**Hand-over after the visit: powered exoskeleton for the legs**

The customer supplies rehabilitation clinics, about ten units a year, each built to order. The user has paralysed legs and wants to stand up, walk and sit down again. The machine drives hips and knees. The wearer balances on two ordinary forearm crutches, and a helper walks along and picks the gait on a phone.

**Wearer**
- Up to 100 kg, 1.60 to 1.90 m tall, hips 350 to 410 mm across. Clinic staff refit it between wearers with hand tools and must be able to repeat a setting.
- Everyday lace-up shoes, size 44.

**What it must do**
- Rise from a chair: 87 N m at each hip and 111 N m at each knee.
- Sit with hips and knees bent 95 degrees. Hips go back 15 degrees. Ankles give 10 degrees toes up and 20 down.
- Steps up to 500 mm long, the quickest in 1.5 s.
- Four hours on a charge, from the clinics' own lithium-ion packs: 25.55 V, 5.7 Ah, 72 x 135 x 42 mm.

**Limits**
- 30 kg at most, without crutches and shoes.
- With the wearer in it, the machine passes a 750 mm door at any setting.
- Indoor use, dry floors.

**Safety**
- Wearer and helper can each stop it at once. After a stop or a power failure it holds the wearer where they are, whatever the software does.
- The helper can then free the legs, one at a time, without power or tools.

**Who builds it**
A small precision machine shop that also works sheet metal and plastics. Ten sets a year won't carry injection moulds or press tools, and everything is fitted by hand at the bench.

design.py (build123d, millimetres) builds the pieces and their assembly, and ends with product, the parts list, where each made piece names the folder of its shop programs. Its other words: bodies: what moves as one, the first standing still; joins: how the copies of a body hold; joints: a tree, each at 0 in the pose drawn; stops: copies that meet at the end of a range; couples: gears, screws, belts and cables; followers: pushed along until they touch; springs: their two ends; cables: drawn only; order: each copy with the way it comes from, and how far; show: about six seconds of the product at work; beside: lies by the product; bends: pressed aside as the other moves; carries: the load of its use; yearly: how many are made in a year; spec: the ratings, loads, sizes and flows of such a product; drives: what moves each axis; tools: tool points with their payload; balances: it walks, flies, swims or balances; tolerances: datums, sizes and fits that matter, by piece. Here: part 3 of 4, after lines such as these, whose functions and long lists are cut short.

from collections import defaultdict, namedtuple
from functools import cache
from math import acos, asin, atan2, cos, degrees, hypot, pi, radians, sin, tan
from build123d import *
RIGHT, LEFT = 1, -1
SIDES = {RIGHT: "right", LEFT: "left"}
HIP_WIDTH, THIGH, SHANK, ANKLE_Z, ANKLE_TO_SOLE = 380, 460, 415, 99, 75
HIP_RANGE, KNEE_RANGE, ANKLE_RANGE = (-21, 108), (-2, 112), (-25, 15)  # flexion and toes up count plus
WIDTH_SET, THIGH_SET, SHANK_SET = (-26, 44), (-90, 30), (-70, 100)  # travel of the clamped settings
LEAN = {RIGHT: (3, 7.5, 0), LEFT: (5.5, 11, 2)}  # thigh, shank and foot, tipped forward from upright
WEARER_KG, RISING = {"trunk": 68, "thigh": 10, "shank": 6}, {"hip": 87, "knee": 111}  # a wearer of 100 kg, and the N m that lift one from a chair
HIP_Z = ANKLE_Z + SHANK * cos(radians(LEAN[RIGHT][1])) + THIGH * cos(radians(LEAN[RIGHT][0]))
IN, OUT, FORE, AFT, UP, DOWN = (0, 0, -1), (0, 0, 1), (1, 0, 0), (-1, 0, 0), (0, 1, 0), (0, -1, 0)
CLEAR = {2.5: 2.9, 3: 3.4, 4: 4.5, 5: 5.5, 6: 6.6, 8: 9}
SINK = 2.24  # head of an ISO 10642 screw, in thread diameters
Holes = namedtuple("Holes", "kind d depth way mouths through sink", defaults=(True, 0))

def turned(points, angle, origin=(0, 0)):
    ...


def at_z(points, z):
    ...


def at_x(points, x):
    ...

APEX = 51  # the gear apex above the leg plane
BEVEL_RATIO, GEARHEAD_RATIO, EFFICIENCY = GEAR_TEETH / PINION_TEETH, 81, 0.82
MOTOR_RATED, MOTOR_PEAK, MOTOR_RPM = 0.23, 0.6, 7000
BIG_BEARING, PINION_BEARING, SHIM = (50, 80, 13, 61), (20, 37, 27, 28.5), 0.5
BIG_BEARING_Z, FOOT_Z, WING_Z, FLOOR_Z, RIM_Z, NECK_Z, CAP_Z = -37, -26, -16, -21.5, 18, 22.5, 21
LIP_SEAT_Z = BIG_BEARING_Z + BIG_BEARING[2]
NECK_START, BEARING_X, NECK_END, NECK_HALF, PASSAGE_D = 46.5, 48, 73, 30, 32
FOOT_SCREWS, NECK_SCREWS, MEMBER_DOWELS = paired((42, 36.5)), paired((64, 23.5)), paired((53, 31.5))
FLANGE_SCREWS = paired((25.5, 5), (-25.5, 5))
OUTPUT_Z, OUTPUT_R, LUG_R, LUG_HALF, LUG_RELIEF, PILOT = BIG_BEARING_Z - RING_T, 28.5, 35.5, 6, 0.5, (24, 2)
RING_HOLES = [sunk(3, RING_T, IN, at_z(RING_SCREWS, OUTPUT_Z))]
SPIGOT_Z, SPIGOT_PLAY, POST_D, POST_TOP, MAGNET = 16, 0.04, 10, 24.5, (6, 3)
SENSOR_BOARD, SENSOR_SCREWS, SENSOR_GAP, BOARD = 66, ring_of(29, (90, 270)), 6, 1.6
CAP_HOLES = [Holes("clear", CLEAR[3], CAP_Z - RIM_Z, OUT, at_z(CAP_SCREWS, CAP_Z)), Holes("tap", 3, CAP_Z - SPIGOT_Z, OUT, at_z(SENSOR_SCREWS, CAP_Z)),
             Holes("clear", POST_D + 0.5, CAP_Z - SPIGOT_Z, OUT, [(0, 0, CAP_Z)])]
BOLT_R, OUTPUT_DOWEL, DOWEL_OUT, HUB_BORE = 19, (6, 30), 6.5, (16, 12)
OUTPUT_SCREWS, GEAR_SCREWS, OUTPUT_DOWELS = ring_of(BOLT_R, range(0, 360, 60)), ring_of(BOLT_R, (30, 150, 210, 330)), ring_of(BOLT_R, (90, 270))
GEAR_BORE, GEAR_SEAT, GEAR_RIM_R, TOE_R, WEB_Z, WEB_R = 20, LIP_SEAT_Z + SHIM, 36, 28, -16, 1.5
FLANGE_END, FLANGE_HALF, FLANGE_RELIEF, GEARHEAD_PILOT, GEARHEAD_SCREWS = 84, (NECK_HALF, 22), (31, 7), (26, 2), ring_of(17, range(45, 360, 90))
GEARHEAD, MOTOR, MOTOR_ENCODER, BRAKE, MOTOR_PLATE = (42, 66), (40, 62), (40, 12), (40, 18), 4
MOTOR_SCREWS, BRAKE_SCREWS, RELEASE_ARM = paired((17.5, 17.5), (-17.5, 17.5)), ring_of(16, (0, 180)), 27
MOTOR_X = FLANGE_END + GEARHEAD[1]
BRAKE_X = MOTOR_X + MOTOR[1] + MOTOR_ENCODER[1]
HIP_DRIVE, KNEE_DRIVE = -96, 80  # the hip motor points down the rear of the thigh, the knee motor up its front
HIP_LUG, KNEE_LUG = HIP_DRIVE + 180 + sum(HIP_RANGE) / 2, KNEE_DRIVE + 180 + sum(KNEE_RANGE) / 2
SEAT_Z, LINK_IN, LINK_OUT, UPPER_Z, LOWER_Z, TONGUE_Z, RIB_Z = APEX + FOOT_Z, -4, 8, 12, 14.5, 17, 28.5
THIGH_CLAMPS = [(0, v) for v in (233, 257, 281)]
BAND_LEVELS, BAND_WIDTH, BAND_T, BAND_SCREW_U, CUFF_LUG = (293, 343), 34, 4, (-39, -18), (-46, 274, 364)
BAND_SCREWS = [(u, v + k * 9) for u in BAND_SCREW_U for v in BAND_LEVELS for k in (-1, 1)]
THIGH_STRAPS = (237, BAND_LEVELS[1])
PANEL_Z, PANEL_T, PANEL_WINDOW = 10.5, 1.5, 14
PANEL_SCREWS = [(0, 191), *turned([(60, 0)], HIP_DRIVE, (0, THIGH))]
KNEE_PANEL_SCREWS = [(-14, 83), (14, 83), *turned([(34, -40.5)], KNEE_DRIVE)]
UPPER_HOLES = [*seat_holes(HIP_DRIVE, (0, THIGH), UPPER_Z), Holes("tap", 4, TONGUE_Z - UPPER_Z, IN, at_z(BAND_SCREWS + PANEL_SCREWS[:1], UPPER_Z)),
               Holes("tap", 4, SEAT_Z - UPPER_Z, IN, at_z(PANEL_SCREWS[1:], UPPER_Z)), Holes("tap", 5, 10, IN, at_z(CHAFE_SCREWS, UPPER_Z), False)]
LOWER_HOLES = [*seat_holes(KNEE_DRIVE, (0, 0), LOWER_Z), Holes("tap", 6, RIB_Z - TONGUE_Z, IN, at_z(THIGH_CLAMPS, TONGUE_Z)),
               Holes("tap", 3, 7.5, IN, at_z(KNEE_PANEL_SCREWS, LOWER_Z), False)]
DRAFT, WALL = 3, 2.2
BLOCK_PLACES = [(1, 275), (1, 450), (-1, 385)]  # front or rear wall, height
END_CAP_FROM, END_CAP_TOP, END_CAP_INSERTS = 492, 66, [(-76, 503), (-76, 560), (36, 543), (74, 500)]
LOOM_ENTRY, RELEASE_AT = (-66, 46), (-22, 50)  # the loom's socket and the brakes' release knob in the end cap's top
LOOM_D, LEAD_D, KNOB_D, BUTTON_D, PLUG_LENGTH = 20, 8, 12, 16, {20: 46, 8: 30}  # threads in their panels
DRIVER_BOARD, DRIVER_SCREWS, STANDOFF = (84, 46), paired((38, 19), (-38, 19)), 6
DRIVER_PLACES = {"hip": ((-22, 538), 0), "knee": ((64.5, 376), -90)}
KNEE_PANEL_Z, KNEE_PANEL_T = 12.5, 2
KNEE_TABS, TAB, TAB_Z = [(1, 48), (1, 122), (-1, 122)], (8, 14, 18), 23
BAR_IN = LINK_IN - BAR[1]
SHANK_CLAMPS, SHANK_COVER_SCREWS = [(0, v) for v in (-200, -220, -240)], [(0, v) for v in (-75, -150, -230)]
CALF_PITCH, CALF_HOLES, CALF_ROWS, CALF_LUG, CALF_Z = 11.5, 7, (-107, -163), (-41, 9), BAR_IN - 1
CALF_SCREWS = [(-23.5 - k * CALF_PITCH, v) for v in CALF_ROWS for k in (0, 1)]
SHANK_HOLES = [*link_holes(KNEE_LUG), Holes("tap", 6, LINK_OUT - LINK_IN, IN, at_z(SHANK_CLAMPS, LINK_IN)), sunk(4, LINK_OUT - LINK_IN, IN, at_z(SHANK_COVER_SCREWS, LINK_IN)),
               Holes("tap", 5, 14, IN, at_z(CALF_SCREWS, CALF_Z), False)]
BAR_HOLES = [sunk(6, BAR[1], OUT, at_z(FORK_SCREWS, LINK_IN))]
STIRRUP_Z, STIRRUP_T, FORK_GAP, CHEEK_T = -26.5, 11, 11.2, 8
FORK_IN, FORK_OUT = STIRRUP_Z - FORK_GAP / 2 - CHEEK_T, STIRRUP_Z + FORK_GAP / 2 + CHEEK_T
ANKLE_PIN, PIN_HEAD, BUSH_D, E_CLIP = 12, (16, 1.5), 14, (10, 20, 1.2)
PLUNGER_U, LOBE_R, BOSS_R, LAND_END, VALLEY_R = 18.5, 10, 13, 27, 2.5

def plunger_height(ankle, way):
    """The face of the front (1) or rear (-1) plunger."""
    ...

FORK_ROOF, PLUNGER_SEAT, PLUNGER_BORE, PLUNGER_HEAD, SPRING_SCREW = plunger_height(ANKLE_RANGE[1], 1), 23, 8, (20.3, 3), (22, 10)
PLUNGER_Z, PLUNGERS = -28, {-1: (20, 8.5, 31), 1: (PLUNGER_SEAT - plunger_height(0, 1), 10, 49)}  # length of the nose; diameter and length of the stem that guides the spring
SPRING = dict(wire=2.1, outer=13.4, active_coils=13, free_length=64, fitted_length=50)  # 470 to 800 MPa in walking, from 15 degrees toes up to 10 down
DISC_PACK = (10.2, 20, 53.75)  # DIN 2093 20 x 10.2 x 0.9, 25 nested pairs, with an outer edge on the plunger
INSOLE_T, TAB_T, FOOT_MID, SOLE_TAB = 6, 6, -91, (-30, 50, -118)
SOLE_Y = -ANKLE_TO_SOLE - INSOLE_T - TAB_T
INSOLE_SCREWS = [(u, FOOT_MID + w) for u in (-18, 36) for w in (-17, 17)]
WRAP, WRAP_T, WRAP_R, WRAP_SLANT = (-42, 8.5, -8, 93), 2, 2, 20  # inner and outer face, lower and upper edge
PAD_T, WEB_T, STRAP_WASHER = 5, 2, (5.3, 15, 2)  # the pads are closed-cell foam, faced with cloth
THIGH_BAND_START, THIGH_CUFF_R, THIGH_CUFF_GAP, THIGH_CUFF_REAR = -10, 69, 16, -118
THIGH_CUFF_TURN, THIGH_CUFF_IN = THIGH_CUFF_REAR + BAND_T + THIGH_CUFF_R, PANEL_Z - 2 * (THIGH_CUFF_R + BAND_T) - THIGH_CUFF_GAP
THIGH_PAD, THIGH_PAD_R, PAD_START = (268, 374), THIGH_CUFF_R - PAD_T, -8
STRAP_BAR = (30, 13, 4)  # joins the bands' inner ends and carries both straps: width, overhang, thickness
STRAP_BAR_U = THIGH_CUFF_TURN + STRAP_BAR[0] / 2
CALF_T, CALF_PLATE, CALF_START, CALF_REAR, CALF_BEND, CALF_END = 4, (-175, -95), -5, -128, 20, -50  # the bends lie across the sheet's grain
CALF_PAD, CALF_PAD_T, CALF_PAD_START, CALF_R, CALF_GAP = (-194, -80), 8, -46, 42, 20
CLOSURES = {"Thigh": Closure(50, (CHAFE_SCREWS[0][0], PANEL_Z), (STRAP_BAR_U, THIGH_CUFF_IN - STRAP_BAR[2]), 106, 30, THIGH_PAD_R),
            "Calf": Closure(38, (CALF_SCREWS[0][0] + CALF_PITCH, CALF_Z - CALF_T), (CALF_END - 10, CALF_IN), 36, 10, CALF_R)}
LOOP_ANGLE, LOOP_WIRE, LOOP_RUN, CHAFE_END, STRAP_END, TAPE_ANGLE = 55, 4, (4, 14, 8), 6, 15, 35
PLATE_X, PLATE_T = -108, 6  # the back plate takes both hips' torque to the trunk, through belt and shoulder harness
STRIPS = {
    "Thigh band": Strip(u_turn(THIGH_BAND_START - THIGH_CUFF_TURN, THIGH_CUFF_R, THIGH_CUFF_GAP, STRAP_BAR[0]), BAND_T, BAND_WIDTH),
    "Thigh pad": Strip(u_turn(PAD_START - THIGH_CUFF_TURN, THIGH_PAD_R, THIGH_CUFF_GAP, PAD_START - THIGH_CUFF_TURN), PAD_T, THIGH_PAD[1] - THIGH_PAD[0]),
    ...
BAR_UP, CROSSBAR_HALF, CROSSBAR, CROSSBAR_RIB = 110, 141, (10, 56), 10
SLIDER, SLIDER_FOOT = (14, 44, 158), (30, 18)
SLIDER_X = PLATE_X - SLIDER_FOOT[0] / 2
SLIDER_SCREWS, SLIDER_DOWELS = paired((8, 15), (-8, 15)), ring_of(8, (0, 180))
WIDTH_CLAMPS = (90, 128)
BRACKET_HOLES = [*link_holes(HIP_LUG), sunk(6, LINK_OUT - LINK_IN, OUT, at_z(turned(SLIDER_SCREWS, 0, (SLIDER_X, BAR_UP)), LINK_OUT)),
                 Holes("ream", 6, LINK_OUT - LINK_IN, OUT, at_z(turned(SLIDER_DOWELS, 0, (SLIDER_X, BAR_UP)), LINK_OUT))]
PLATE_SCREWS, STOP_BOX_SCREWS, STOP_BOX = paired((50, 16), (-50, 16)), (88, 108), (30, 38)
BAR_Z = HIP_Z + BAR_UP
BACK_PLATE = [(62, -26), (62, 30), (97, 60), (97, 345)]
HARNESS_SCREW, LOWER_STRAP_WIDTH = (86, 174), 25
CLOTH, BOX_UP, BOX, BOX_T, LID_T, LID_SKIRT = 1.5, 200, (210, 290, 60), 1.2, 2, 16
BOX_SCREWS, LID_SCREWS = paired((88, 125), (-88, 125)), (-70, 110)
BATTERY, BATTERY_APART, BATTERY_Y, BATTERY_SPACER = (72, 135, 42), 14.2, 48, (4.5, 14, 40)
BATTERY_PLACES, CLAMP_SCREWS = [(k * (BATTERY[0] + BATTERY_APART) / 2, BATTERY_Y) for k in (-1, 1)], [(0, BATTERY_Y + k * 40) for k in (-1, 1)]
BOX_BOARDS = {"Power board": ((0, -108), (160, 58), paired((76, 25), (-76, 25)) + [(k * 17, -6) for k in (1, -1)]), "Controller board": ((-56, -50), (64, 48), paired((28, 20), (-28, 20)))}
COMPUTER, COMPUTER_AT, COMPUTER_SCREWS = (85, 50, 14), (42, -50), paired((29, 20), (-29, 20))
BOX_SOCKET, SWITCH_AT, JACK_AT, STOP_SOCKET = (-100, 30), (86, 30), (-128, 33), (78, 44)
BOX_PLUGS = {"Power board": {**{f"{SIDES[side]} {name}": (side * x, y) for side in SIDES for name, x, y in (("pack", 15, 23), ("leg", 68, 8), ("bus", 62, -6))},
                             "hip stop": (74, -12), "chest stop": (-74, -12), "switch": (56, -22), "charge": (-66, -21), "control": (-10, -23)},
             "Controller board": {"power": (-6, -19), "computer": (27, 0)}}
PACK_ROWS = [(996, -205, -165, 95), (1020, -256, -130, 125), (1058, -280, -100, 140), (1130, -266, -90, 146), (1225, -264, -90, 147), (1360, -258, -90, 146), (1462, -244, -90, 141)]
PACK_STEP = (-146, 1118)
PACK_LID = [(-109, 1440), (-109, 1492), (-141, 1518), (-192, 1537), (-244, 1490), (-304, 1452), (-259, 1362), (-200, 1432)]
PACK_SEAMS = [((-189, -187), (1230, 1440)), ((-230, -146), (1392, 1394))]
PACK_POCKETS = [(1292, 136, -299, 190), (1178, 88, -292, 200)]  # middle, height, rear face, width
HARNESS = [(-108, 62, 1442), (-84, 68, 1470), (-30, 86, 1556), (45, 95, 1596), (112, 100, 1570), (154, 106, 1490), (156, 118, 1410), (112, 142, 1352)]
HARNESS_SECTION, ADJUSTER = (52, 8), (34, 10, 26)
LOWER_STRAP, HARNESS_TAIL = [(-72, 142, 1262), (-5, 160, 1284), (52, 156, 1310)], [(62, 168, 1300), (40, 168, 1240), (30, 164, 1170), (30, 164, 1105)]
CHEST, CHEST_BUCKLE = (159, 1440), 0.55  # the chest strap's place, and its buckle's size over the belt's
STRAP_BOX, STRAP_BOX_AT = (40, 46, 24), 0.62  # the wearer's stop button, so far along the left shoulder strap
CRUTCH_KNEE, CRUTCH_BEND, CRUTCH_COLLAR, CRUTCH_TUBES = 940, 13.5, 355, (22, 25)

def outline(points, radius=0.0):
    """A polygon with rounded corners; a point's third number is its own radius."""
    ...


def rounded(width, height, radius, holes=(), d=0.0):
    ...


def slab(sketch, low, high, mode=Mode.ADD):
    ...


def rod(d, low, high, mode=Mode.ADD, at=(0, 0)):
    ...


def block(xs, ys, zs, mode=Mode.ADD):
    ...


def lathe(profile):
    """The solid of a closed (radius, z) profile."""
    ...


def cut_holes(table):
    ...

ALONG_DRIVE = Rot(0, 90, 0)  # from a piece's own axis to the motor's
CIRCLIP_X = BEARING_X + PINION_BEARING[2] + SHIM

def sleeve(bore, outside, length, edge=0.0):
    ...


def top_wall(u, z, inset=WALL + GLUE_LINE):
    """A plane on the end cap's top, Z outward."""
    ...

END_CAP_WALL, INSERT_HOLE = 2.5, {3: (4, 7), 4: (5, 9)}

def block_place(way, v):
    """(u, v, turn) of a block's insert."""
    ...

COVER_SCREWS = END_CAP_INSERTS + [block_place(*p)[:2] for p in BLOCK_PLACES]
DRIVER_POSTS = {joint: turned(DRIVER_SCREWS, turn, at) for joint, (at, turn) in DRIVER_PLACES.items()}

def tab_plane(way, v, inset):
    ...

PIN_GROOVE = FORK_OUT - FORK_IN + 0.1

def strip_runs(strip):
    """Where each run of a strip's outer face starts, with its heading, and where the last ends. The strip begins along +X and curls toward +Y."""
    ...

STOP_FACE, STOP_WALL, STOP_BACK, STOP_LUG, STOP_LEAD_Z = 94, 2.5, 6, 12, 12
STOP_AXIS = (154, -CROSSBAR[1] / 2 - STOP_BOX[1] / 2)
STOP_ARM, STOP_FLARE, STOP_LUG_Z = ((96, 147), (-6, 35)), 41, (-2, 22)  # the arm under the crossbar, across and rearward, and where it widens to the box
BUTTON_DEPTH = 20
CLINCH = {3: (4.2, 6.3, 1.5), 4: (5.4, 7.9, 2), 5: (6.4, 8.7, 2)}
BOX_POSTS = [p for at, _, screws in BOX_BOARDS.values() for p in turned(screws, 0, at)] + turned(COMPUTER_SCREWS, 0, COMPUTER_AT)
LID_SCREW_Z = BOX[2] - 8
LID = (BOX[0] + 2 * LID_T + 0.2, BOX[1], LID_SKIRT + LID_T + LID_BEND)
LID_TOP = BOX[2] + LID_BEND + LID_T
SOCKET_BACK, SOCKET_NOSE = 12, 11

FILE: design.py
def make_plug(d):
    r, length = d / 2, PLUG_LENGTH[d]
    with BuildPart() as plug:
        add(lathe([(0, 4), (0.7 * r, 4), (0.7 * r, SOCKET_NOSE), (r, SOCKET_NOSE), (r, 4), (1.25 * r, 4), (1.25 * r, 17), (1.05 * r, 18), (1.05 * r, length - 9), (0.65 * r, length), (0, length)]))
    return plug.part


# ================================================================ backpack, in the product's frame
def pack_body(inset):
    rows = [(PACK_ROWS[0][0] + inset, *PACK_ROWS[0][1:]), *PACK_ROWS[1:-1], (PACK_ROWS[-1][0] + inset, *PACK_ROWS[-1][1:])]
    with BuildPart() as body:
        for z, rear, front, half in rows:
            with BuildSketch(Plane((rear / 2 + front / 2, 0, z))):
                RectangleRounded(front - rear - 2 * inset, 2 * (half - inset), min(46, 0.45 * (front - rear)) - inset)
        loft(ruled=True)
        step_x, step_z = PACK_STEP
        extrude(Plane.XZ * outline([(PLATE_X - inset, 1500), (PLATE_X - inset, step_z + inset), (step_x - inset, step_z + inset), (step_x - inset, 950), (0, 950), (0, 1500)]), 200, both=True, mode=Mode.SUBTRACT)
    return body.part


LOOM_PORT, CHARGE_PORT = [(PLATE_X - CLOTH - rear, BAR_Z + BOX_UP + up) for up, rear in (BOX_SOCKET, JACK_AT)]
STOP_PORT, CHEST_PORT = (-STOP_SOCKET[0], BAR_Z + STOP_AXIS[0]), (HARNESS[0][1], HARNESS[0][2] + 11)


@cache
def make_backpack():
    with BuildPart() as pack:
        add(pack_body(0))
        for z, high, rear, wide in PACK_POCKETS:
            loft([Plane.YZ.offset(x) * Pos(0, z) * rounded(wide - less, high - less, 14 if less > 20 else 26) for x, less in ((-250, 0), (rear + 18, 6), (rear + 5, 26), (rear, 52))], ruled=True)
        for way in (1, -1):  # side pockets
            loft([Plane.XZ.offset(way * y) * Pos(-188, 1335) * rounded(80 - less, 200 - less, 16) for y, less in ((141, 0), (150, 0), (154, 12))], ruled=True)
            for xs, zs in PACK_SEAMS:
                block(xs, (way * 153, way * 155), zs, Mode.SUBTRACT)
        add(pack_body(CLOTH), mode=Mode.SUBTRACT)
        cut_holes([Holes("clear", CLEAR[5], CLOTH, FORE, [(PLATE_X, x, BAR_Z + BOX_UP + y) for x, y in BOX_SCREWS]), Holes("clear", 12, 4, FORE, [(PACK_STEP[0], *STOP_PORT), (PLATE_X, *CHEST_PORT)]),
                   *[Holes("clear", 28, 30, (0, k, 0), [(LOOM_PORT[0], k * 160, LOOM_PORT[1])]) for k in (1, -1)], Holes("clear", 20, 30, UP, [(CHARGE_PORT[0], 160, CHARGE_PORT[1])])])
    return pack.part


@cache
def make_pack_lid():
    with BuildPart() as lid:
        middle = (-195, 1450)
        shrunk = lambda f: [(middle[0] + (x - middle[0]) * f if x < -110 else x, middle[1] + (z - middle[1]) * f) for x, z in PACK_LID]
        loft([Plane.XZ.offset(y) * outline(shrunk(f), 6) for y, f in ((-158, 0.72), (-135, 0.92), (-70, 1), (70, 1), (135, 0.92), (158, 0.72))], ruled=True)
        add(pack_body(0), mode=Mode.SUBTRACT)
        block((-260, -100), (-157, 157), (1300, 1438), Mode.SUBTRACT)
        with BuildSketch(Plane.XZ):  # the lid's strap and its cord
            add(outline([(-295, 1446), (-338, 1472), (-340, 1407), (-343, 1407), (-341, 1476), (-362, 1496), (-360, 1499), (-335, 1477), (-292, 1454)]))
        extrude(amount=12, both=True)
    return lid.part


def across_band(points, ways, flat, f):
    """The plane across webbing that follows a curve, f of the way along it. ways: its heading at each end, flat: the way that it is wide there."""
    path = Edge.make_spline(points, [Vector(w) for w in ways])
    ahead, wide = path % f, Vector(flat[0]) * (1 - f) + Vector(flat[1]) * f
    return Plane(path @ f, x_dir=wide - ahead * wide.dot(ahead), z_dir=ahead)


def band(points, ways, flat, width, thickness):
    count = 2 * len(points)
    return Solid.make_loft([Wire.make_rect(width, thickness, across_band(points, ways, flat, k / count)) for k in range(count + 1)])


SHOULDER_WAY = (HARNESS, (FORE, (-0.7, 0.35, -0.6)), (UP, (0, 0.85, 0.5)))
STRAP_END_PLANE = across_band(*SHOULDER_WAY, 1)
STRAP_BOX_PLANE = across_band(*SHOULDER_WAY, STRAP_BOX_AT).location * Pos(0, HARNESS_SECTION[1] / 2) * Rot(-90, 0, 0)


def adjuster_mouth(outward):
    return STRAP_END_PLANE.from_local_coords((0, outward, ADJUSTER[2]))


def left_or_right(piece, side):
    return piece if side == LEFT else mirror(piece, Plane.XZ)


@cache
def make_shoulder_strap(side=RIGHT):
    with BuildPart() as strap:
        add(band(*SHOULDER_WAY, *HARNESS_SECTION))
    return left_or_right(strap.part, side)


@cache
def make_strap_adjuster(side=RIGHT):
    """A ladder lock, sewn to the shoulder strap's end."""
    width, thick, length = ADJUSTER
    with BuildPart() as adjuster:
        add(STRAP_END_PLANE * Solid.extrude(rounded(width, thick, 3).face(), (0, 0, length)))
        for along in (7, 15):
            add(STRAP_END_PLANE * Pos(0, 0, along) * Box(LOWER_STRAP_WIDTH + 1, thick, 4, mode=Mode.PRIVATE), mode=Mode.SUBTRACT)
    return left_or_right(adjuster.part, side)


@cache
def make_lower_strap(side=RIGHT):
    (y, up), x, half = HARNESS_SCREW, PLATE_X + PLATE_T, LOWER_STRAP_WIDTH / 2
    z, edge = BAR_Z + up, BACK_PLATE[-1][0]
    with BuildPart() as strap:
        add(band([(x + WEB_T / 2, edge, z), *LOWER_STRAP, adjuster_mouth(-2.5)], (UP, -STRAP_END_PLANE.z_dir), (OUT, STRAP_END_PLANE.x_dir), LOWER_STRAP_WIDTH, WEB_T))
        block((x, x + WEB_T), (2 * y - edge, edge), (z - half, z + half))
        cut_holes([Holes("clear", CLEAR[5], WEB_T, AFT, [(x, y, z)])])
    return left_or_right(strap.part, side)


@cache
def make_strap_tail(side=RIGHT):
    with BuildPart() as strap:
        add(band([adjuster_mouth(2.5), *HARNESS_TAIL], (STRAP_END_PLANE.z_dir, IN), (STRAP_END_PLANE.x_dir, FORE), LOWER_STRAP_WIDTH, WEB_T))
    return left_or_right(strap.part, side)


@cache
def make_chest_strap(side=RIGHT):
    (x, z), half = CHEST, LOWER_STRAP_WIDTH / 2
    with BuildPart() as strap:
        block((x - WEB_T, x), (8, 96), (z - half, z + half))
        add(make_shoulder_strap(LEFT), mode=Mode.SUBTRACT)
    return left_or_right(strap.solids().sort_by(Axis.Y)[0], side)


@cache
def make_strap_box():
    """Bonded to the left shoulder strap, where the wearer's hand and a helper's palm reach its button."""
    width, length, height = STRAP_BOX
    with BuildPart() as box:
        slab(rounded(width, length, 8), -5, height)
        fillet(box.edges().group_by(Axis.Z)[-1], 3)
        slab(rounded(HARNESS_SECTION[0] - 2, length + 10, 10), -5, 1.5)  # the flange, shaped to the strap for polyurethane adhesive
        slab(rounded(width - 2 * STOP_WALL, length - 2 * STOP_WALL, 6), -5, height - STOP_WALL, Mode.SUBTRACT)
        add(STRAP_BOX_PLANE.inverse() * make_shoulder_strap(LEFT), mode=Mode.SUBTRACT)
        cut_holes([Holes("clear", BUTTON_D + 0.4, STOP_WALL, OUT, [(0, 0, height)]), Holes("clear", 4.5, STOP_WALL, UP, [(0, length / 2, 7)])])
    return box.part


# ================================================================ crutch, from its tip
FOREARM = Pos(0, 0, CRUTCH_KNEE) * Rot(0, -CRUTCH_BEND, 0)


def bent_tube(d, below, above):
    with BuildLine() as path:
        FilletPolyline((0, 0, CRUTCH_KNEE - below), (0, 0, CRUTCH_KNEE), (FOREARM * Pos(0, 0, above)).position, radius=200)
    return Solid.sweep(Wire.make_circle(d / 2, Plane.XY.offset(CRUTCH_KNEE - below)), path.wire())


@cache
def make_crutch_tube():
    with BuildPart() as tube:
        add(bent_tube(CRUTCH_TUBES[1], CRUTCH_KNEE - CRUTCH_COLLAR - 6, 208))
        add(bent_tube(CRUTCH_TUBES[0], CRUTCH_KNEE - CRUTCH_COLLAR, 220), mode=Mode.SUBTRACT)
        for place in [Pos(0, 0, 421 + 28.5 * k) for k in range(10)] + [FOREARM * Pos(0, 0, 88 + 28.5 * k) for k in range(4)]:
            add(place * Cylinder(3.5, 40, rotation=(90, 0, 0), mode=Mode.PRIVATE), mode=Mode.SUBTRACT)
    return tube.part


def make_crutch_slide(length):
    return sleeve(CRUTCH_TUBES[0] - 2.5, CRUTCH_TUBES[0], length)


def make_crutch_collar():
    with BuildPart() as collar:
        add(lathe([(11, 0), (15, 0), (16, 1), (16, 21), (15, 22), (12.5, 22), (12.5, 6), (11, 6)]))
    return collar.part


def make_crutch_tip():
    with BuildPart() as tip:
        add(lathe([(0, 0), (21, 0), (23.5, 3), (23.5, 20), (21, 23), (17, 42), (16, 62), (11, 62), (11, 14), (0, 14)]))
    return tip.part


@cache
def make_crutch_grip():
    with BuildPart() as grip:
        add(bent_tube(32, 91, 72))
        for x, z, wide, high in ((2, 955, 13, 42), (26, 962, 14, 27), (52, 964, 17, 21), (80, 963, 19, 19), (110, 962, 17, 17), (140, 962, 17, 18)):
            with BuildSketch(Plane.YZ.offset(x)):
                with Locations((0, z)):
                    Ellipse(wide, high + 0.5)
        loft()
        add(bent_tube(CRUTCH_TUBES[1], 100, 80), mode=Mode.SUBTRACT)
    return grip.part


@cache
def make_crutch_cuff():
    with BuildPart() as cuff:
        with Locations(Pos(18, 0, 1229) * Rot(0, -4, 0)):
            Cylinder(55, 64)
            Cylinder(52, 64, mode=Mode.SUBTRACT)
            with Locations((55, 0, 0)):
                Box(30, 36, 64, mode=Mode.SUBTRACT)
            with Locations(*[Pos(55, k * 21.5) * Rot(0, 0, k * 25) for k in (1, -1)]):  # flared lips
                Box(13, 3, 64)
        extrude(Plane.XZ * outline([(-76, 1236), (-66, 1198), (-33, 1194), (-37, 1256)], 3), 15, both=True)
        with Locations((-52, 0, 1228)):  # the hinge's rivet
            Cylinder(4, 33, rotation=(90, 0, 0))
        add(FOREARM * Solid.make_cylinder(CRUTCH_TUBES[0] / 2, 60, Plane.XY.offset(235)), mode=Mode.SUBTRACT)
    return cuff.part


# ================================================================ standard parts
def hexagon(flats, bore, height):
    with BuildPart() as nut:
        with BuildSketch():
            RegularPolygon(flats / 2, 6, major_radius=False)
            if bore:
                Circle(bore / 2, mode=Mode.SUBTRACT)
        extrude(amount=height)
    return nut.part


@cache
def make_screw(standard, d, length):
    r, cap = d / 2, {3: 5.5, 4: 7, 5: 8.5, 6: 10, 22: 33}[d] / 2
    head = {"ISO4762": [(r, 0), (cap, 0), (cap, 0.9 * d), (0.9 * cap, d), (0, d)], "ISO7380": [(r, 0), (0.95 * d, 0), (0.95 * d, 0.08 * d), (0.75 * d, 0.36 * d), (0.4 * d, 0.55 * d), (0, 0.55 * d)],
            "ISO10642": [(r, r - SINK * r), (SINK * r, 0), (0, 0)], "ISO4026": [(r, 0), (0, 0)]}[standard]
    with BuildPart() as screw:
        add(lathe([(0, -length), (0.8 * r, -length), (r, 0.2 * r - length), *head]))
        add(Pos(0, 0, head[-1][1] - min(0.4 * d, 0.65 * length)) * hexagon(d * (0.8 if standard == "ISO4762" else 0.55), 0, d), mode=Mode.SUBTRACT)
    return screw.part


def make_hex_bolt(d, length, flats, head):
    with BuildPart() as bolt:
        add(lathe([(0, -length), (0.4 * d, -length), (d / 2, 0.1 * d - length), (d / 2, 0), (0, 0)]))
        add(hexagon(flats, 0, head))
    return bolt.part


def make_dowel(d, length):
    with BuildPart() as dowel:
        rod(d, 0, length)
        chamfer(dowel.edges().filter_by(GeomType.CIRCLE), d / 10)
    return dowel.part


def make_magnet():
    with BuildPart() as magnet:
        rod(MAGNET[0], 0, MAGNET[1])
        chamfer(magnet.edges().filter_by(GeomType.CIRCLE), 0.15)
    return magnet.part


def make_clinch_nut(d):
    shank, outside, height = CLINCH[d]
    with BuildPart() as nut:
        add(lathe([(d / 2, -0.9), (shank / 2, -0.9), (shank / 2, 0), (outside / 2, 0), (outside / 2, height), (d / 2, height)]))
    return nut.part


def make_insert(d, length):
    with BuildPart() as insert:
        add(lathe([(d / 2, 0), (d / 2 + 0.5, 0), (d / 2 + 0.5, -length), (d / 2, -length)]))
    return insert.part


def make_e_clip():
    with BuildPart() as clip:
        add(sleeve(*E_CLIP))
        block((0, E_CLIP[1]), (-4.3, 4.3), (0, E_CLIP[2]), Mode.SUBTRACT)
    return clip.part


# ================================================================ where every copy goes, and in which order
PLACES, BODIES, JOINS = defaultdict(list), defaultdict(list, pelvis=[]), []
JOINTS, STOPS, COUPLES, DRIVES, FOLLOWERS, SPRINGS, CABLES, TOOLS = [], [], [], [], [], [], [], []


def point(frame, local):
    return [round(c, 4) for c in (frame * Pos(*local)).position]


def heading(frame, way):
    return [round(c, 6) for c in ((frame * Pos(*way)).position - frame.position).normalized()]


class Bench:
    """A group of copies that is built aside, step by step, in one frame and on one body."""

    def __init__(self, name, body, frame, side=RIGHT):
        self.name, self.body, self.frame, self.side, self.steps = name, body, frame, side, []

    def flip(self, p):
        x, y, z = p
        return (self.side * x, y, z)

    def at(self, p, way=OUT, x_dir=None):
        return Location(Plane(self.flip(p), x_dir=None if x_dir is None else self.flip(x_dir), z_dir=self.flip(way)))

    def add(self, piece, place=Location(), body=None):
        PLACES[piece].append(self.frame * place)
        BODIES[body or self.body].append(copy := f"{piece}-{len(PLACES[piece])}")
        return copy

    def step(self, copies, way=None, travel=60, **more):
        self.steps.append({"put": copies, **({} if way is None else {"from": heading(self.frame, self.flip(way)), "travel": travel}), **more})

    def put(self, piece, place=Location(), way=None, travel=60, body=None, **more):
        self.step([copy := self.add(piece, place, body)], way, travel, **more)
        return copy

    def each(self, piece, points, way, travel=30, body=None, facing=None):
        copies = [self.add(piece, self.at(p, facing or way), body) for p in points]
        self.step(copies, way, travel)
        return copies

    def take(self, group, way=None, travel=60, **more):
        self.steps.append({"group": group.name, "steps": group.steps})
        self.step(["@" + group.name], way, travel, **more)

    def path(self, *moves):
        return [[round(c * Vector(move).length, 4) for c in heading(self.frame, self.flip(move))] for move in moves]

    def route(self, *corners):
        """Corners of a cable's way on this body."""
        return [(self.body, Vector(point(self.frame, self.flip(p)))) for p in corners]


def join(kind, first, *others):
    JOINS.extend([first, other, kind] for other in others)


def cable(d, corners, radius=0.0, finish="black rubber"):
    """Runs straight from corner to corner, and round each in a bend."""
    legs = [b - a for (_, a), (_, b) in zip(corners, corners[1:])]
    through = [(*corners[0], legs[0])]
    for k, ((body, at), before, after) in enumerate(zip(corners[1:], legs, legs[1:])):
        room = before.length / (2 if k else 1.05), after.length / (2 if k < len(legs) - 2 else 1.05)
        reach = min(max(radius, 3.5 * d) * tan(radians(before.get_angle(after)) / 2), *room)
        through += [(body, at - before.normalized() * reach, before), (body, at + after.normalized() * reach, after)]
    through.append((*corners[-1], legs[-1]))
    kept = [p for p, following in zip(through, through[1:]) if (p[1] - following[1]).length > 0.5] + through[-1:]
    CABLES.append({"d": d, "finish": finish, "through": [[body, [round(c, 2) for c in at], [round(c, 4) for c in way.normalized()]] for body, at, way in kept]})


def hinge(name, on, moves, frame, axis, **more):
    JOINTS.append({"name": name, "type": "hinge", "on": on, "moves": moves, "at": point(frame, (0, 0, 0)), "axis": list(axis), **more})


def setting(name, on, moves, frame, axis, travel, member, screws, washer, **more):
    """A length that is set by hand: the screws run in the member's slot, and clamp it."""
    JOINTS.append({"name": name, "type": "slide", "on": on, "moves": moves, "at": point(frame, (0, 0, 0)), "axis": heading(frame, axis), "range": list(travel), "holds_by": [washer, member], **more})
    STOPS.extend({"joint": name, "at": end, "between": [screw, member]} for end, screw in zip(travel, screws))


def bears(bench, copy, at, limb):
    TOOLS.append({"on": copy, "at": point(bench.frame, bench.flip(at)), "payload_kg": WEARER_KG[limb]})


def leg_raised(side):
    """The foot is off the floor while a length is set or the ankle swings."""
    return {SIDES[side] + " hip": 35, SIDES[side] + " knee": 85}


def mount_board(bench, piece, place, posts, z):
    bench.step([copy := bench.add(piece, place)], OUT, 70)
    bench.each("Button screw M3x6", at_z(posts, z + BOARD), OUT)
    return copy

def drive_module(name, side, joint, housed, driven, frame, lug, travel):
    """One geared drive. lug: the output flange's angle in the module."""
    bench, shaft = Bench(name + " drive", housed, frame), Rot(0, 0, lug)
    pinion_body, rotor_body, spun = name + " pinion", name + " rotor", ALONG_DRIVE * Rot(0, 0, BEVEL_RATIO * lug)
    housing = bench.put("Joint housing")
    big = [bench.add("Big bearing outer ring", Pos(0, 0, BIG_BEARING_Z)), bench.add("Big bearing inner ring", Pos(0, 0, BIG_BEARING_Z), driven)]
    bench.step(big, IN)
    stop = bench.put(joint.capitalize() + " stop ring", way=IN, travel=20)
    screw_holes(bench, "Countersunk screw M3x12", RING_HOLES[0])
    output = bench.put("Output shaft", shaft, IN, 75, driven)
    dowels = bench.each("Dowel 6x30", at_z(turned(OUTPUT_DOWELS, lug), OUTPUT_Z - DOWEL_OUT), IN, body=driven, facing=OUT)
    bench.put("Gear shim", shaft * Pos(0, 0, LIP_SEAT_Z), OUT, body=driven)
    gear = bench.put("Bevel gear", shaft, OUT, body=driven)
    bench.each("Countersunk screw M6x20", at_z(turned(GEAR_SCREWS, lug), WEB_Z), OUT, 60, driven)

    # The pinion is set to its contact pattern by moving shims from one side of its bearing to the other.
    inner = Bench(name + " pinion set", pinion_body, frame)
    pinion = inner.put("Bevel pinion", spun)
    inner.put("Pinion shim", spun * Pos(0, 0, BEARING_X - SHIM), FORE, 35)
    small = [inner.add("Pinion bearing outer ring", spun * Pos(0, 0, BEARING_X), housed), inner.add("Pinion bearing inner ring", spun * Pos(0, 0, BEARING_X))]
    inner.step(small, FORE, 35)
    inner.put("Pinion shim", spun * Pos(0, 0, CIRCLIP_X - SHIM), FORE, 10)
    join("snap", inner.put("Circlip", spun * Pos(0, 0, CIRCLIP_X), FORE, 10), pinion)
    bench.take(inner, FORE, 50)

    motor = Bench(name + " motor set", housed, frame)
    motor.put("Motor flange", ALONG_DRIVE)
    gearhead = [motor.add("Gearhead case", ALONG_DRIVE), motor.add("Gearhead carrier", spun, pinion_body), motor.add("Gearhead sun", ALONG_DRIVE, rotor_body)]
    motor.step(gearhead, FORE, 30)
    motor.each("Cap screw M4x12", at_x(GEARHEAD_SCREWS, NECK_END + FLANGE_RELIEF[1]), AFT)
    unit = [motor.add("Motor stator", ALONG_DRIVE), motor.add("Motor rotor", ALONG_DRIVE, rotor_body), motor.add("Motor encoder", ALONG_DRIVE)]
    motor.step(unit, FORE, 20)
    motor.each("Cap screw M3x10", at_x(MOTOR_SCREWS, MOTOR_X + MOTOR_PLATE), FORE, 12)
    turn = ALONG_DRIVE * Rot(0, 0, 180 * (side == LEFT))
    brake = [motor.add("Brake magnet", turn), motor.add("Brake disc", ALONG_DRIVE, rotor_body)]
    motor.step(brake, FORE, 15)
    motor.each("Cap screw M3x25", at_x(turned(BRAKE_SCREWS, 90), BRAKE_X + BRAKE[1]), FORE)
    bench.take(motor, FORE, 30)
    bench.each("Cap screw M4x20", at_x(FLANGE_SCREWS, FLANGE_END), FORE, 22)

    bench.put("Joint cap", way=OUT, travel=20)  # the gear room is a third full of EP grease
    screw_holes(bench, "Button screw M3x10", CAP_HOLES[0])
    join("glue", bench.put("Sensor magnet", Pos(0, 0, POST_TOP - MAGNET[1]), OUT, 10, driven), output)  # magnetised across its diameter
    bench.each("Board spacer", at_z(SENSOR_SCREWS, CAP_Z), OUT)
    bench.put("Sensor board", Pos(0, 0, CAP_Z + SENSOR_GAP + BOARD) * Rot(180, 0, 0), OUT, 10)
    bench.each("Button screw M3x12", at_z(SENSOR_SCREWS, CAP_Z + SENSOR_GAP + BOARD), OUT)
    join("press", housing, small[0], *bench.each("Dowel 5x12", at_z(MEMBER_DOWELS, FOOT_Z + 6), IN))
    join("press", output, big[1], *dowels)
    join("press", pinion, small[1])
    for pair in ((housing, big[0]), (pinion, gearhead[1]), (gearhead[2], unit[1]), (brake[1], unit[1])):  # retaining compound
        join("glue", *pair)

    STOPS.extend({"joint": name, "at": end, "between": [output, stop]} for end in travel)
    hinge(pinion_body, housed, pinion_body, frame * Pos(BEARING_X + PINION_BEARING[2] / 2, 0, 0), heading(frame, FORE))
    hinge(rotor_body, housed, rotor_body, frame * Pos(MOTOR_X + MOTOR[1] / 2, 0, 0), heading(frame, FORE))
    COUPLES.append({"follows": pinion_body, "drive": name, "ratio": -side * BEVEL_RATIO, "between": [pinion, gear]})
    COUPLES.append({"follows": rotor_body, "drive": pinion_body, "ratio": GEARHEAD_RATIO, "between": [gearhead[2], gearhead[1]], "unit": True})
    ratio = BEVEL_RATIO * GEARHEAD_RATIO
    DRIVES.append({"joint": name, "by": unit[:2], "rated": int(MOTOR_RATED * ratio * EFFICIENCY), "peak": int(MOTOR_PEAK * ratio * EFFICIENCY), "speed": int(MOTOR_RPM * 6 / ratio), "brake": True})
    return bench


def screw_holes(bench, piece, holes, body=None):
    return bench.each(piece, holes.mouths, holes.way, body=body)


def strip_place(bench, start, levels, forward, outward=False):
    """Lays a cuff's strip from (u, Z), heading forward or back, so that it curls toward the wearer's other leg, or outward."""
    up = (bench.side * forward > 0) != outward
    return bench.at((start[0], levels[not up], start[1]), UP if up else DOWN, (forward, 0, 0))


def put_strip(bench, piece, start, levels, forward, way=IN, travel=170):
    return bench.put(piece, strip_place(bench, start, levels, forward), way, travel)


def closure(bench, limb, v, outer_screw, inner_screw):
    """One strap with its chafe, loop and tapes; both its ends are screwed to the cuff's metal."""
    c, runs = CLOSURES[limb], strip_runs(STRIPS[limb + " strap"])
    levels, (u, z) = (v - c.width / 2, v + c.width / 2), c.inner
    place = strip_place(bench, (u - STRAP_END, z - WEB_T), levels, 1, outward=True)
    loop = bench.add(limb + " loop", place * runs[5] * Pos(LOOP_RUN[1] / 2, -LOOP_WIRE / 2, c.width / 2))
    bench.step([bench.add(limb + " chafe", strip_place(bench, (c.outer[0] - CHAFE_END, c.outer[1]), levels, 1)), loop], (0.3, 0, -1), 30)
    bench.each(outer_screw, [(c.outer[0], v, c.outer[1] - WEB_T)], IN, 12)
    sewn = Bench(f"{bench.name} strap {v}", bench.body, bench.frame, bench.side)
    strap, r = sewn.put(limb + " strap", place), c.radius + WEB_T
    tapes = [sewn.add(f"{limb} {kind} tape", place * runs[1] * Pos(0, r) * Rot(0, 0, 90 - TAPE_ANGLE) * Pos(0, -r - k * LOOP_WIRE / 2)) for k, kind in enumerate(("loop", "hook"), 1)]
    sewn.step(tapes, UP, c.width + 5)
    bench.take(sewn, in_place="threaded")
    join("sew", strap, *tapes)
    bench.each("Strap washer", [(u, v, z - WEB_T)], IN, 10)
    bench.each(inner_screw, [(u, v, z - WEB_T - STRAP_WASHER[2])], IN, 14)


def handed_name(side, piece):
    return f"{SIDES[side].capitalize()} {piece}"


def thigh(side, frame, hip, knee):
    leg = SIDES[side]
    upper, lower = Bench(leg + " thigh", leg + " thigh", frame, side), Bench(leg + " lower thigh", leg + " lower thigh", frame, side)
    turn = lambda angle: Rot(0, 0, 90 + side * (angle - 90))
    hip_frame, knee_frame = frame * Pos(0, THIGH, APEX) * turn(HIP_DRIVE), frame * Pos(0, 0, APEX) * turn(KNEE_DRIVE)

    lower.take(drive_module(leg + " knee", side, "knee", lower.body, leg + " shank", knee_frame, side * (KNEE_LUG - knee - KNEE_DRIVE), [end - knee for end in KNEE_RANGE]))
    lower.put(handed_name(side, "lower thigh member"), way=IN)
    screw_holes(lower, "Countersunk screw M6x20", LOWER_HOLES[0])
    inside = Bench(leg + " knee panel", lower.body, frame, side)
    panel = inside.put(handed_name(side, "knee panel"))
    for tab in KNEE_TABS:
        face = tab_plane(*tab, WALL)
        join("press", panel, *inside.each("Insert M3x5", [face.origin], face.z_dir, 10))  # all inserts are melted in
    lower.take(inside, IN, 30)
    lower.each("Countersunk screw M3x8", at_z(KNEE_PANEL_SCREWS, KNEE_PANEL_Z), IN)

    upper.take(drive_module(leg + " hip", side, "hip", upper.body, leg + " hip bracket", hip_frame, side * (HIP_LUG - hip - HIP_DRIVE), [end - hip for end in HIP_RANGE]))
    member = upper.put(handed_name(side, "upper thigh member"), way=IN)
    screw_holes(upper, "Countersunk screw M6x25", UPPER_HOLES[0])
    upper.take(lower, DOWN, 140)
    washers = upper.each("Washer M6", at_z(THIGH_CLAMPS, UPPER_Z), IN, body=lower.body)
    clamps = upper.each("Cap screw M6x16", at_z(THIGH_CLAMPS, UPPER_Z - 1.6), IN, body=lower.body)
    setting(leg + " thigh length", upper.body, lower.body, frame * Pos(0, THIGH_CLAMPS[1][1], TONGUE_Z), DOWN, THIGH_SET, member, clamps[::-2], washers[1], after=leg_raised(side))

    sheet = Bench(leg + " thigh panel", upper.body, frame, side)
    panel = sheet.put("Thigh panel", Location() if side == RIGHT else Pos(0, 0, 2 * PANEL_Z + PANEL_T) * Rot(0, 180, 0))
    join("press", panel, *sheet.each("Standoff M3x6", at_z(sum(DRIVER_POSTS.values(), []), PANEL_Z), IN, facing=OUT))
    for joint, (at, angle) in DRIVER_PLACES.items():
        place = Pos(side * at[0], at[1], 0) * Rot(0, 0, angle + 180 * (side == LEFT))
        join("glue", panel, sheet.put("Thermal pad", place * Pos(0, 0, PANEL_Z + PANEL_T), OUT, 10))  # self-adhesive, and drawn as squeezed
        mount_board(sheet, "Driver board", place * Pos(0, 0, PANEL_Z + STANDOFF), DRIVER_POSTS[joint], PANEL_Z + STANDOFF)
    upper.take(sheet, IN, 40)
    upper.each("Button screw M4x6", at_z(PANEL_SCREWS, PANEL_Z), IN)

    for v in BAND_LEVELS:
        band = put_strip(upper, "Thigh band", (THIGH_BAND_START, PANEL_Z), (v - BAND_WIDTH / 2, v + BAND_WIDTH / 2), -1)
        join("glue", band, f"Thigh pad-{len(PLACES['Thigh pad']) + 1}")
    upper.each("Button screw M4x10", at_z(BAND_SCREWS, PANEL_Z - BAND_T), IN, 12)
    upper.put("Strap bar", upper.at((STRAP_BAR_U, 0, THIGH_CUFF_IN - STRAP_BAR[2])), IN, 20)
    upper.each("Button screw M5x8", [(STRAP_BAR_U, BAND_LEVELS[0], THIGH_CUFF_IN - STRAP_BAR[2])], IN, 12)
    return upper, lower


def thigh_covers(upper, lower):
    side, leg = upper.side, SIDES[upper.side]
    upper.put(handed_name(side, "knee cover"), way=OUT, travel=90, body=lower.body)
    for tab in KNEE_TABS:
        face = tab_plane(*tab, 0)
        upper.each("Countersunk screw M3x8", [face.origin], face.z_dir, body=lower.body)
    shell = Bench(leg + " thigh cover", upper.body, upper.frame, side)
    cover = shell.put(handed_name(side, "thigh cover"))
    end = Bench(leg + " end cap", upper.body, upper.frame, side)
    cap = end.put(handed_name(side, "end cap"))
    join("press", cap, *end.each("Insert M3x5", at_z(END_CAP_INSERTS, UPPER_Z), IN))
    for at, piece, nut in ((LOOM_ENTRY, "Loom socket", "Loom socket nut"), (RELEASE_AT, "Release knob", "Knob nut")):
        wall = top_wall(*at)
        end.each(piece, [wall.origin], wall.z_dir, 40)
        end.each(nut, [wall.origin - wall.z_dir * END_CAP_WALL * cos(radians(DRAFT))], -wall.z_dir, 36)
    shell.take(end, IN, 70)
    join("glue", cover, cap)
    for place in BLOCK_PLACES:
        u, v, angle = block_place(*place)
        piece = shell.put("Cover block", shell.at((u, v, UPPER_Z), OUT, (*turned([(1, 0)], angle)[0], 0)), IN, 40)
        join("glue", cover, piece)
        join("press", piece, *shell.each("Insert M3x5", [(u, v, UPPER_Z)], IN))
    upper.take(shell, OUT, 90)
    upper.each("Button screw M3x6", at_z(COVER_SCREWS, PANEL_Z), IN, 10)

    top = PANEL_Z - BAND_T
    pad = put_strip(upper, "Thigh pad", (PAD_START, top), THIGH_PAD, -1, way=FORE, travel=120)
    bears(upper, pad, (0, sum(THIGH_PAD) / 2, FOOT_MID), "thigh")
    for v, screw in zip(THIGH_STRAPS, ("Button screw M5x8", "Button screw M5x12")):
        closure(upper, "Thigh", v, "Button screw M5x10", screw)


def lower_shank(side, frame, ankle):
    leg = SIDES[side]
    bench = Bench(leg + " lower shank", leg + " lower shank", frame, side)
    foot = Bench(leg + " foot", leg + " foot", frame * Rot(0, 0, side * ankle), side)
    fork = bench.put("Ankle fork")
    join("press", fork, bench.put("Ankle bush", Pos(0, 0, FORK_IN), IN, 10), bench.put("Ankle bush", Pos(0, 0, FORK_OUT - CHEEK_T), OUT, 10))
    bracket = foot.put(handed_name(side, "foot bracket"))
    insole = foot.put("Insole", foot.at((0, SOLE_Y + TAB_T, FOOT_MID), UP, FORE), UP, 12)
    foot.each("Countersunk screw M5x12", [(u, -ANKLE_TO_SOLE, w) for u, w in INSOLE_SCREWS], UP, 14)
    bench.take(foot, DOWN, 40)
    pin = bench.put("Ankle pin", Pos(0, 0, FORK_IN), IN, 32, foot.body)
    join("press", pin, bracket)
    join("snap", pin, bench.put("Ankle clip", Pos(0, 0, FORK_IN + PIN_GROOVE) * Rot(0, 0, 90), DOWN, 15, foot.body))
    hinge(leg + " ankle", bench.body, foot.body, frame * Pos(0, 0, STIRRUP_Z), (0, -1, 0), range=[end - ankle for end in ANKLE_RANGE], after=leg_raised(side))
    STOPS.extend({"joint": leg + " ankle", "at": end - ankle, "between": [bracket, fork]} for end in ANKLE_RANGE)
    for way, name, piece, coil, length in ((-1, "plunger", "Plunger", "Ankle spring", SPRING["fitted_length"]), (1, "front plunger", "Front plunger", "Disc spring pack", DISC_PACK[2])):
        body, height, rise = f"{leg} {name}", plunger_height(ankle, way), PLUNGERS[way][0] + PLUNGER_HEAD[1]
        face, seat, screw = [(way * PLUNGER_U, height + up, PLUNGER_Z) for up in (0, rise, rise + length)]
        plunger = bench.put(piece, bench.at(face, UP), UP, 90, body)
        spring = bench.put(coil, bench.at(seat, UP), UP, 70)
        bench.put("Spring screw", bench.at(screw, UP) * Pos(0, 0, SPRING_SCREW[1]), UP, 25)
        lowest = max(min(plunger_height(end, way) for end in ANKLE_RANGE), PLUNGER_SEAT - PLUNGERS[way][0])  # the front one's head comes down on its seat with the shank upright
        JOINTS.append({"name": body, "type": "slide", "on": bench.body, "moves": body, "at": point(frame, bench.flip(face)), "axis": heading(frame, UP),
                       "range": [round(end - height, 3) for end in (lowest, FORK_ROOF)]})
        FOLLOWERS.append({"joint": body, "between": [plunger, bracket], "toward": -1})
        SPRINGS.append({"copy": spring, "from": [bench.body, point(frame, bench.flip(screw))], "to": [body, point(frame, bench.flip(seat))]})
    STOPS.append({"joint": body, "at": JOINTS[-1]["range"][0], "between": [plunger, fork]})
    bar = bench.put("Lower shank member", way=OUT, travel=20)
    screw_holes(bench, "Countersunk screw M6x25", BAR_HOLES[0])
    wrap = bench.put("Ankle wrap", Location(Plane((0.2, WRAP[3], WRAP[0] - WRAP_T), x_dir=FORE, z_dir=DOWN)), UP, 340)
    join("glue", wrap, fork)  # it clings to a self-adhesive hook tape, and opens at its seam
    return bench, foot, bar, insole


def shank(side, frame, ankle):
    leg = SIDES[side]
    bench = Bench(leg + " shank", leg + " shank", frame, side)
    bench.put(handed_name(side, "upper shank member"))
    shell = Bench(leg + " shank cover", bench.body, frame, side)
    join("press", shell.put(handed_name(side, "shank cover")), *shell.each("Insert M4x6", at_z(SHANK_COVER_SCREWS, LINK_OUT), IN))
    bench.take(shell, OUT, 30)
    screw_holes(bench, "Countersunk screw M4x16", SHANK_HOLES[3])
    lower, foot, bar, insole = lower_shank(side, frame * Pos(0, -SHANK, 0), ankle)
    bench.take(lower, DOWN, 180)
    washers = bench.each("Washer M6", at_z(SHANK_CLAMPS, BAR_IN), IN)
    clamps = bench.each("Cap screw M6x25", at_z(SHANK_CLAMPS, BAR_IN - 1.6), IN)
    setting(leg + " shank length", bench.body, lower.body, frame * Pos(0, SHANK_CLAMPS[1][1], LINK_IN), DOWN, SHANK_SET, bar, clamps[::-2], washers[1], after=leg_raised(side))
    bracket = put_strip(bench, "Calf bracket", (CALF_START, CALF_Z), CALF_PLATE, -1)
    bench.each("Button screw M5x16", at_z(CALF_SCREWS, CALF_Z - CALF_T), IN, 20)
    pad = put_strip(bench, "Calf pad", (CALF_PAD_START, CALF_Z - CALF_T), CALF_PAD, -1, way=UP, travel=110)
    join("glue", pad, bracket)  # the pads carry no strap, and come off their self-adhesive hook tape for washing
    bears(bench, bracket, (0, CALF_PAD[0], FOOT_MID), "shank")
    for v in CALF_ROWS:
        closure(bench, "Calf", v, "Button screw M5x6", "Button screw M5x8")
    return bench, foot, insole


def leg_set(side, crossbar_bench):
    leg, (thigh_lean, shank_lean, foot_lean) = SIDES[side], LEAN[side]
    hip, knee = -thigh_lean, shank_lean - thigh_lean
    pelvis = Location(Plane((0, -side * HIP_WIDTH / 2, HIP_Z), x_dir=(side, 0, 0), z_dir=(0, -side, 0)))
    thigh_frame = pelvis * Rot(0, 0, side * hip) * Pos(0, -THIGH, 0)
    upper, lower = thigh(side, thigh_frame, hip, knee)
    below, foot, insole = shank(side, thigh_frame * Rot(0, 0, -side * knee), shank_lean - foot_lean)
    upper.take(below, path=below.path((0, 0, -11.5), (0, -120, 0)))
    knee_screws = Bench("", below.body, below.frame, side)
    screw_holes(knee_screws, "Countersunk screw M6x25", SHANK_HOLES[0])
    upper.steps += knee_screws.steps
    thigh_covers(upper, lower)

    bracket = Bench(leg + " hip bracket", leg + " hip bracket", pelvis, side)
    slider = bracket.put("Hip slider", bracket.at((SLIDER_X, BAR_UP, LINK_IN), OUT, FORE))
    join("press", slider, *bracket.each("Dowel 6x16", at_z(turned(SLIDER_DOWELS, 0, (SLIDER_X, BAR_UP)), LINK_IN - 8), OUT))
    bracket.put(handed_name(side, "hip bracket"), way=OUT, travel=20)
    screw_holes(bracket, "Countersunk screw M6x25", BRACKET_HOLES[2])
    whole = Bench(leg + " leg", bracket.body, pelvis, side)
    whole.take(upper)
    whole.take(bracket, IN, 30)
    screw_holes(whole, "Countersunk screw M6x25", BRACKET_HOLES[0])
    crossbar_bench.take(whole, (side, 0, 0), 130)
    seats = [(side * y, 0) for y in WIDTH_CLAMPS]
    washers = crossbar_bench.each("Washer M8", at_z(seats, CROSSBAR[0] + SLIDER[0]), OUT)
    clamps = crossbar_bench.each("Hexagon bolt M8x25", at_z(seats, CROSSBAR[0] + SLIDER[0] + 1.6), OUT)  # a spanner reaches them from above and below, past the pack
    setting(leg + " hip width", "pelvis", bracket.body, pelvis * Pos(side * SLIDER_X, BAR_UP, -80), OUT, WIDTH_SET, slider, clamps[::-1], washers[0])
    hinge(leg + " hip", bracket.body, upper.body, pelvis * Pos(0, 0, APEX), (0, -1, 0), range=[end - hip for end in HIP_RANGE])
    hinge(leg + " knee", lower.body, below.body, thigh_frame * Pos(0, 0, APEX), (0, 1, 0), range=[end - knee for end in KNEE_RANGE])
    return upper, lower, foot, insole


def electronics(frame):
    bench = Bench("electronics", "pelvis", frame)
    box = bench.put("Electronics box")
    join("press", box, *bench.each("Standoff M3x6", at_z(BOX_POSTS, 0), IN, facing=OUT), *bench.each("Clinch nut M5", at_z(BOX_SCREWS, BOX_T), OUT), *bench.each("Clinch nut M4", at_z(CLAMP_SCREWS, BOX_T), OUT))
    for way in (1, -1):
        join("press", box, *bench.each("Clinch nut M3", [(way * (BOX[0] / 2 - BOX_T), y, LID_SCREW_Z) for y in LID_SCREWS], (-way, 0, 0), 10))
    for piece, (at, _, screws) in BOX_BOARDS.items():
        mount_board(bench, piece, Pos(*at, STANDOFF), turned(screws, 0, at), STANDOFF)
    for way in (1, -1):
        bench.each("Loom socket", [(way * BOX[0] / 2, *BOX_SOCKET)], (way, 0, 0))
        bench.each("Loom socket nut", [(way * (BOX[0] / 2 - BOX_T), *BOX_SOCKET)], (-way, 0, 0), 14)
        x, z = way * STOP_SOCKET[0], STOP_SOCKET[1]
        for piece, y, facing in (("Stop socket", -BOX[1] / 2, DOWN), ("Socket nut", BOX_T - BOX[1] / 2, UP), ("Stop plug", -BOX[1] / 2, DOWN)):
            bench.each(piece, [(x, y, z)], facing, 14)
    join("snap", box, bench.put("Main switch", bench.at((SWITCH_AT[0], BOX[1] / 2, SWITCH_AT[1]), UP, FORE), UP, 25))
    bench.each("Charge socket", [(-BOX[0] / 2, *JACK_AT)], AFT)
    bench.each("Socket nut", [(BOX_T - BOX[0] / 2, *JACK_AT)], FORE, 14)
    mount_board(bench, "Computer", Pos(*COMPUTER_AT, STANDOFF), turned(COMPUTER_SCREWS, 0, COMPUTER_AT), STANDOFF)
    bench.step([bench.add("Battery", Pos(*at, BOX_T)) for at in BATTERY_PLACES], OUT, 70)
    bench.each("Battery spacer", at_z(CLAMP_SCREWS, BOX_T + CLINCH[4][2]), OUT, 60)
    bench.put("Battery cover", Pos(0, BATTERY_Y, 2 * BOX_T + BATTERY[2]) * Rot(0, 180, 0), OUT, 40)
    bench.each("Cap screw M4x45", at_z(CLAMP_SCREWS, 2 * BOX_T + BATTERY[2]), OUT, 60)
    bench.put("Box lid", Pos(0, 0, LID_TOP) * Rot(0, 180, 0), OUT, 30)
    for way in (1, -1):
        bench.each("Button screw M3x6", [(way * LID[0] / 2, y, LID_SCREW_Z) for y in LID_SCREWS], (way, 0, 0))
    return bench


def box_plug(board, name, height):
    """From a plug of the box straight up to a height."""
    at = turned([BOX_PLUGS[board][name]], 0, BOX_BOARDS[board][0])[0]
    return [(*at, STANDOFF + BOARD), (*at, height)]


def box_cables(box, frame):
    power, world = lambda name, height: box_plug("Power board", name, height), Bench("", "pelvis", Location())
    for (x, y), name in zip(BATTERY_PLACES, ("left pack", "right pack")):
        end = y - BATTERY[1] / 2
        cable(5, box.route(*power(name, 36), (x, end - 30, 30), (x, end - 8, 21), (x, end, 21)), finish="red rubber")
    cable(3, box.route(*power("switch", 52), (SWITCH_AT[0], -60, 52), (SWITCH_AT[0], 20, SWITCH_AT[1]), (SWITCH_AT[0], BOX[1] / 2 - 17, SWITCH_AT[1])))
    cable(3, box.route(*power("charge", JACK_AT[1]), (13 - BOX[0] / 2, *JACK_AT)))
    cable(4, box.route(*power("control", 54), *box_plug("Controller board", "power", 54)[::-1]))
    header = (COMPUTER_AT[0] - COMPUTER[0] / 2 + 5, COMPUTER_AT[1])
    cable(3, box.route(*box_plug("Controller board", "computer", 19), (*header, 19), (*header, STANDOFF + BOARD)))
    (x, z), (out, y), wall = STOP_SOCKET, STOP_AXIS, -BOX[1] / 2
    for way, name in ((1, "hip stop"), (-1, "chest stop")):
        cable(3, box.route(*power(name, z), (way * x, wall + SOCKET_BACK, z)))
    plugged = lambda way, drop: [(way * x, wall - PLUG_LENGTH[LEAD_D] - down, z) for down in (0, drop)]
    jog = STOP_BOX[0] / 2 + 3
    arm = [(x, z + CLOTH), (x, STOP_LEAD_Z), (out - jog, STOP_LEAD_Z), (out - jog, STOP_FLARE + 3), (out, STOP_FLARE + 3 + jog), (out, STOP_FACE - BUTTON_DEPTH)]
    cable(4, box.route(plugged(1, 0)[0]) + frame.route(*[(across, y, rear) for across, rear in arm]))
    strap = [across_band(*SHOULDER_WAY, f).from_local_coords((0, 6.5, 0)) for f in (0.08, 0.16, 0.24, 0.32, 0.4, 0.48, 0.54)]
    button = [(STRAP_BOX_PLANE * Pos(0, along, 7)).position for along in (STRAP_BOX[1] / 2 + 6, 7)]
    cable(4, box.route(*plugged(-1, 20), (-122, wall - 50, z), (-122, 150, z)) + world.route((PLATE_X - 24, *CHEST_PORT), (PLATE_X + 6, *CHEST_PORT), *strap, *button))
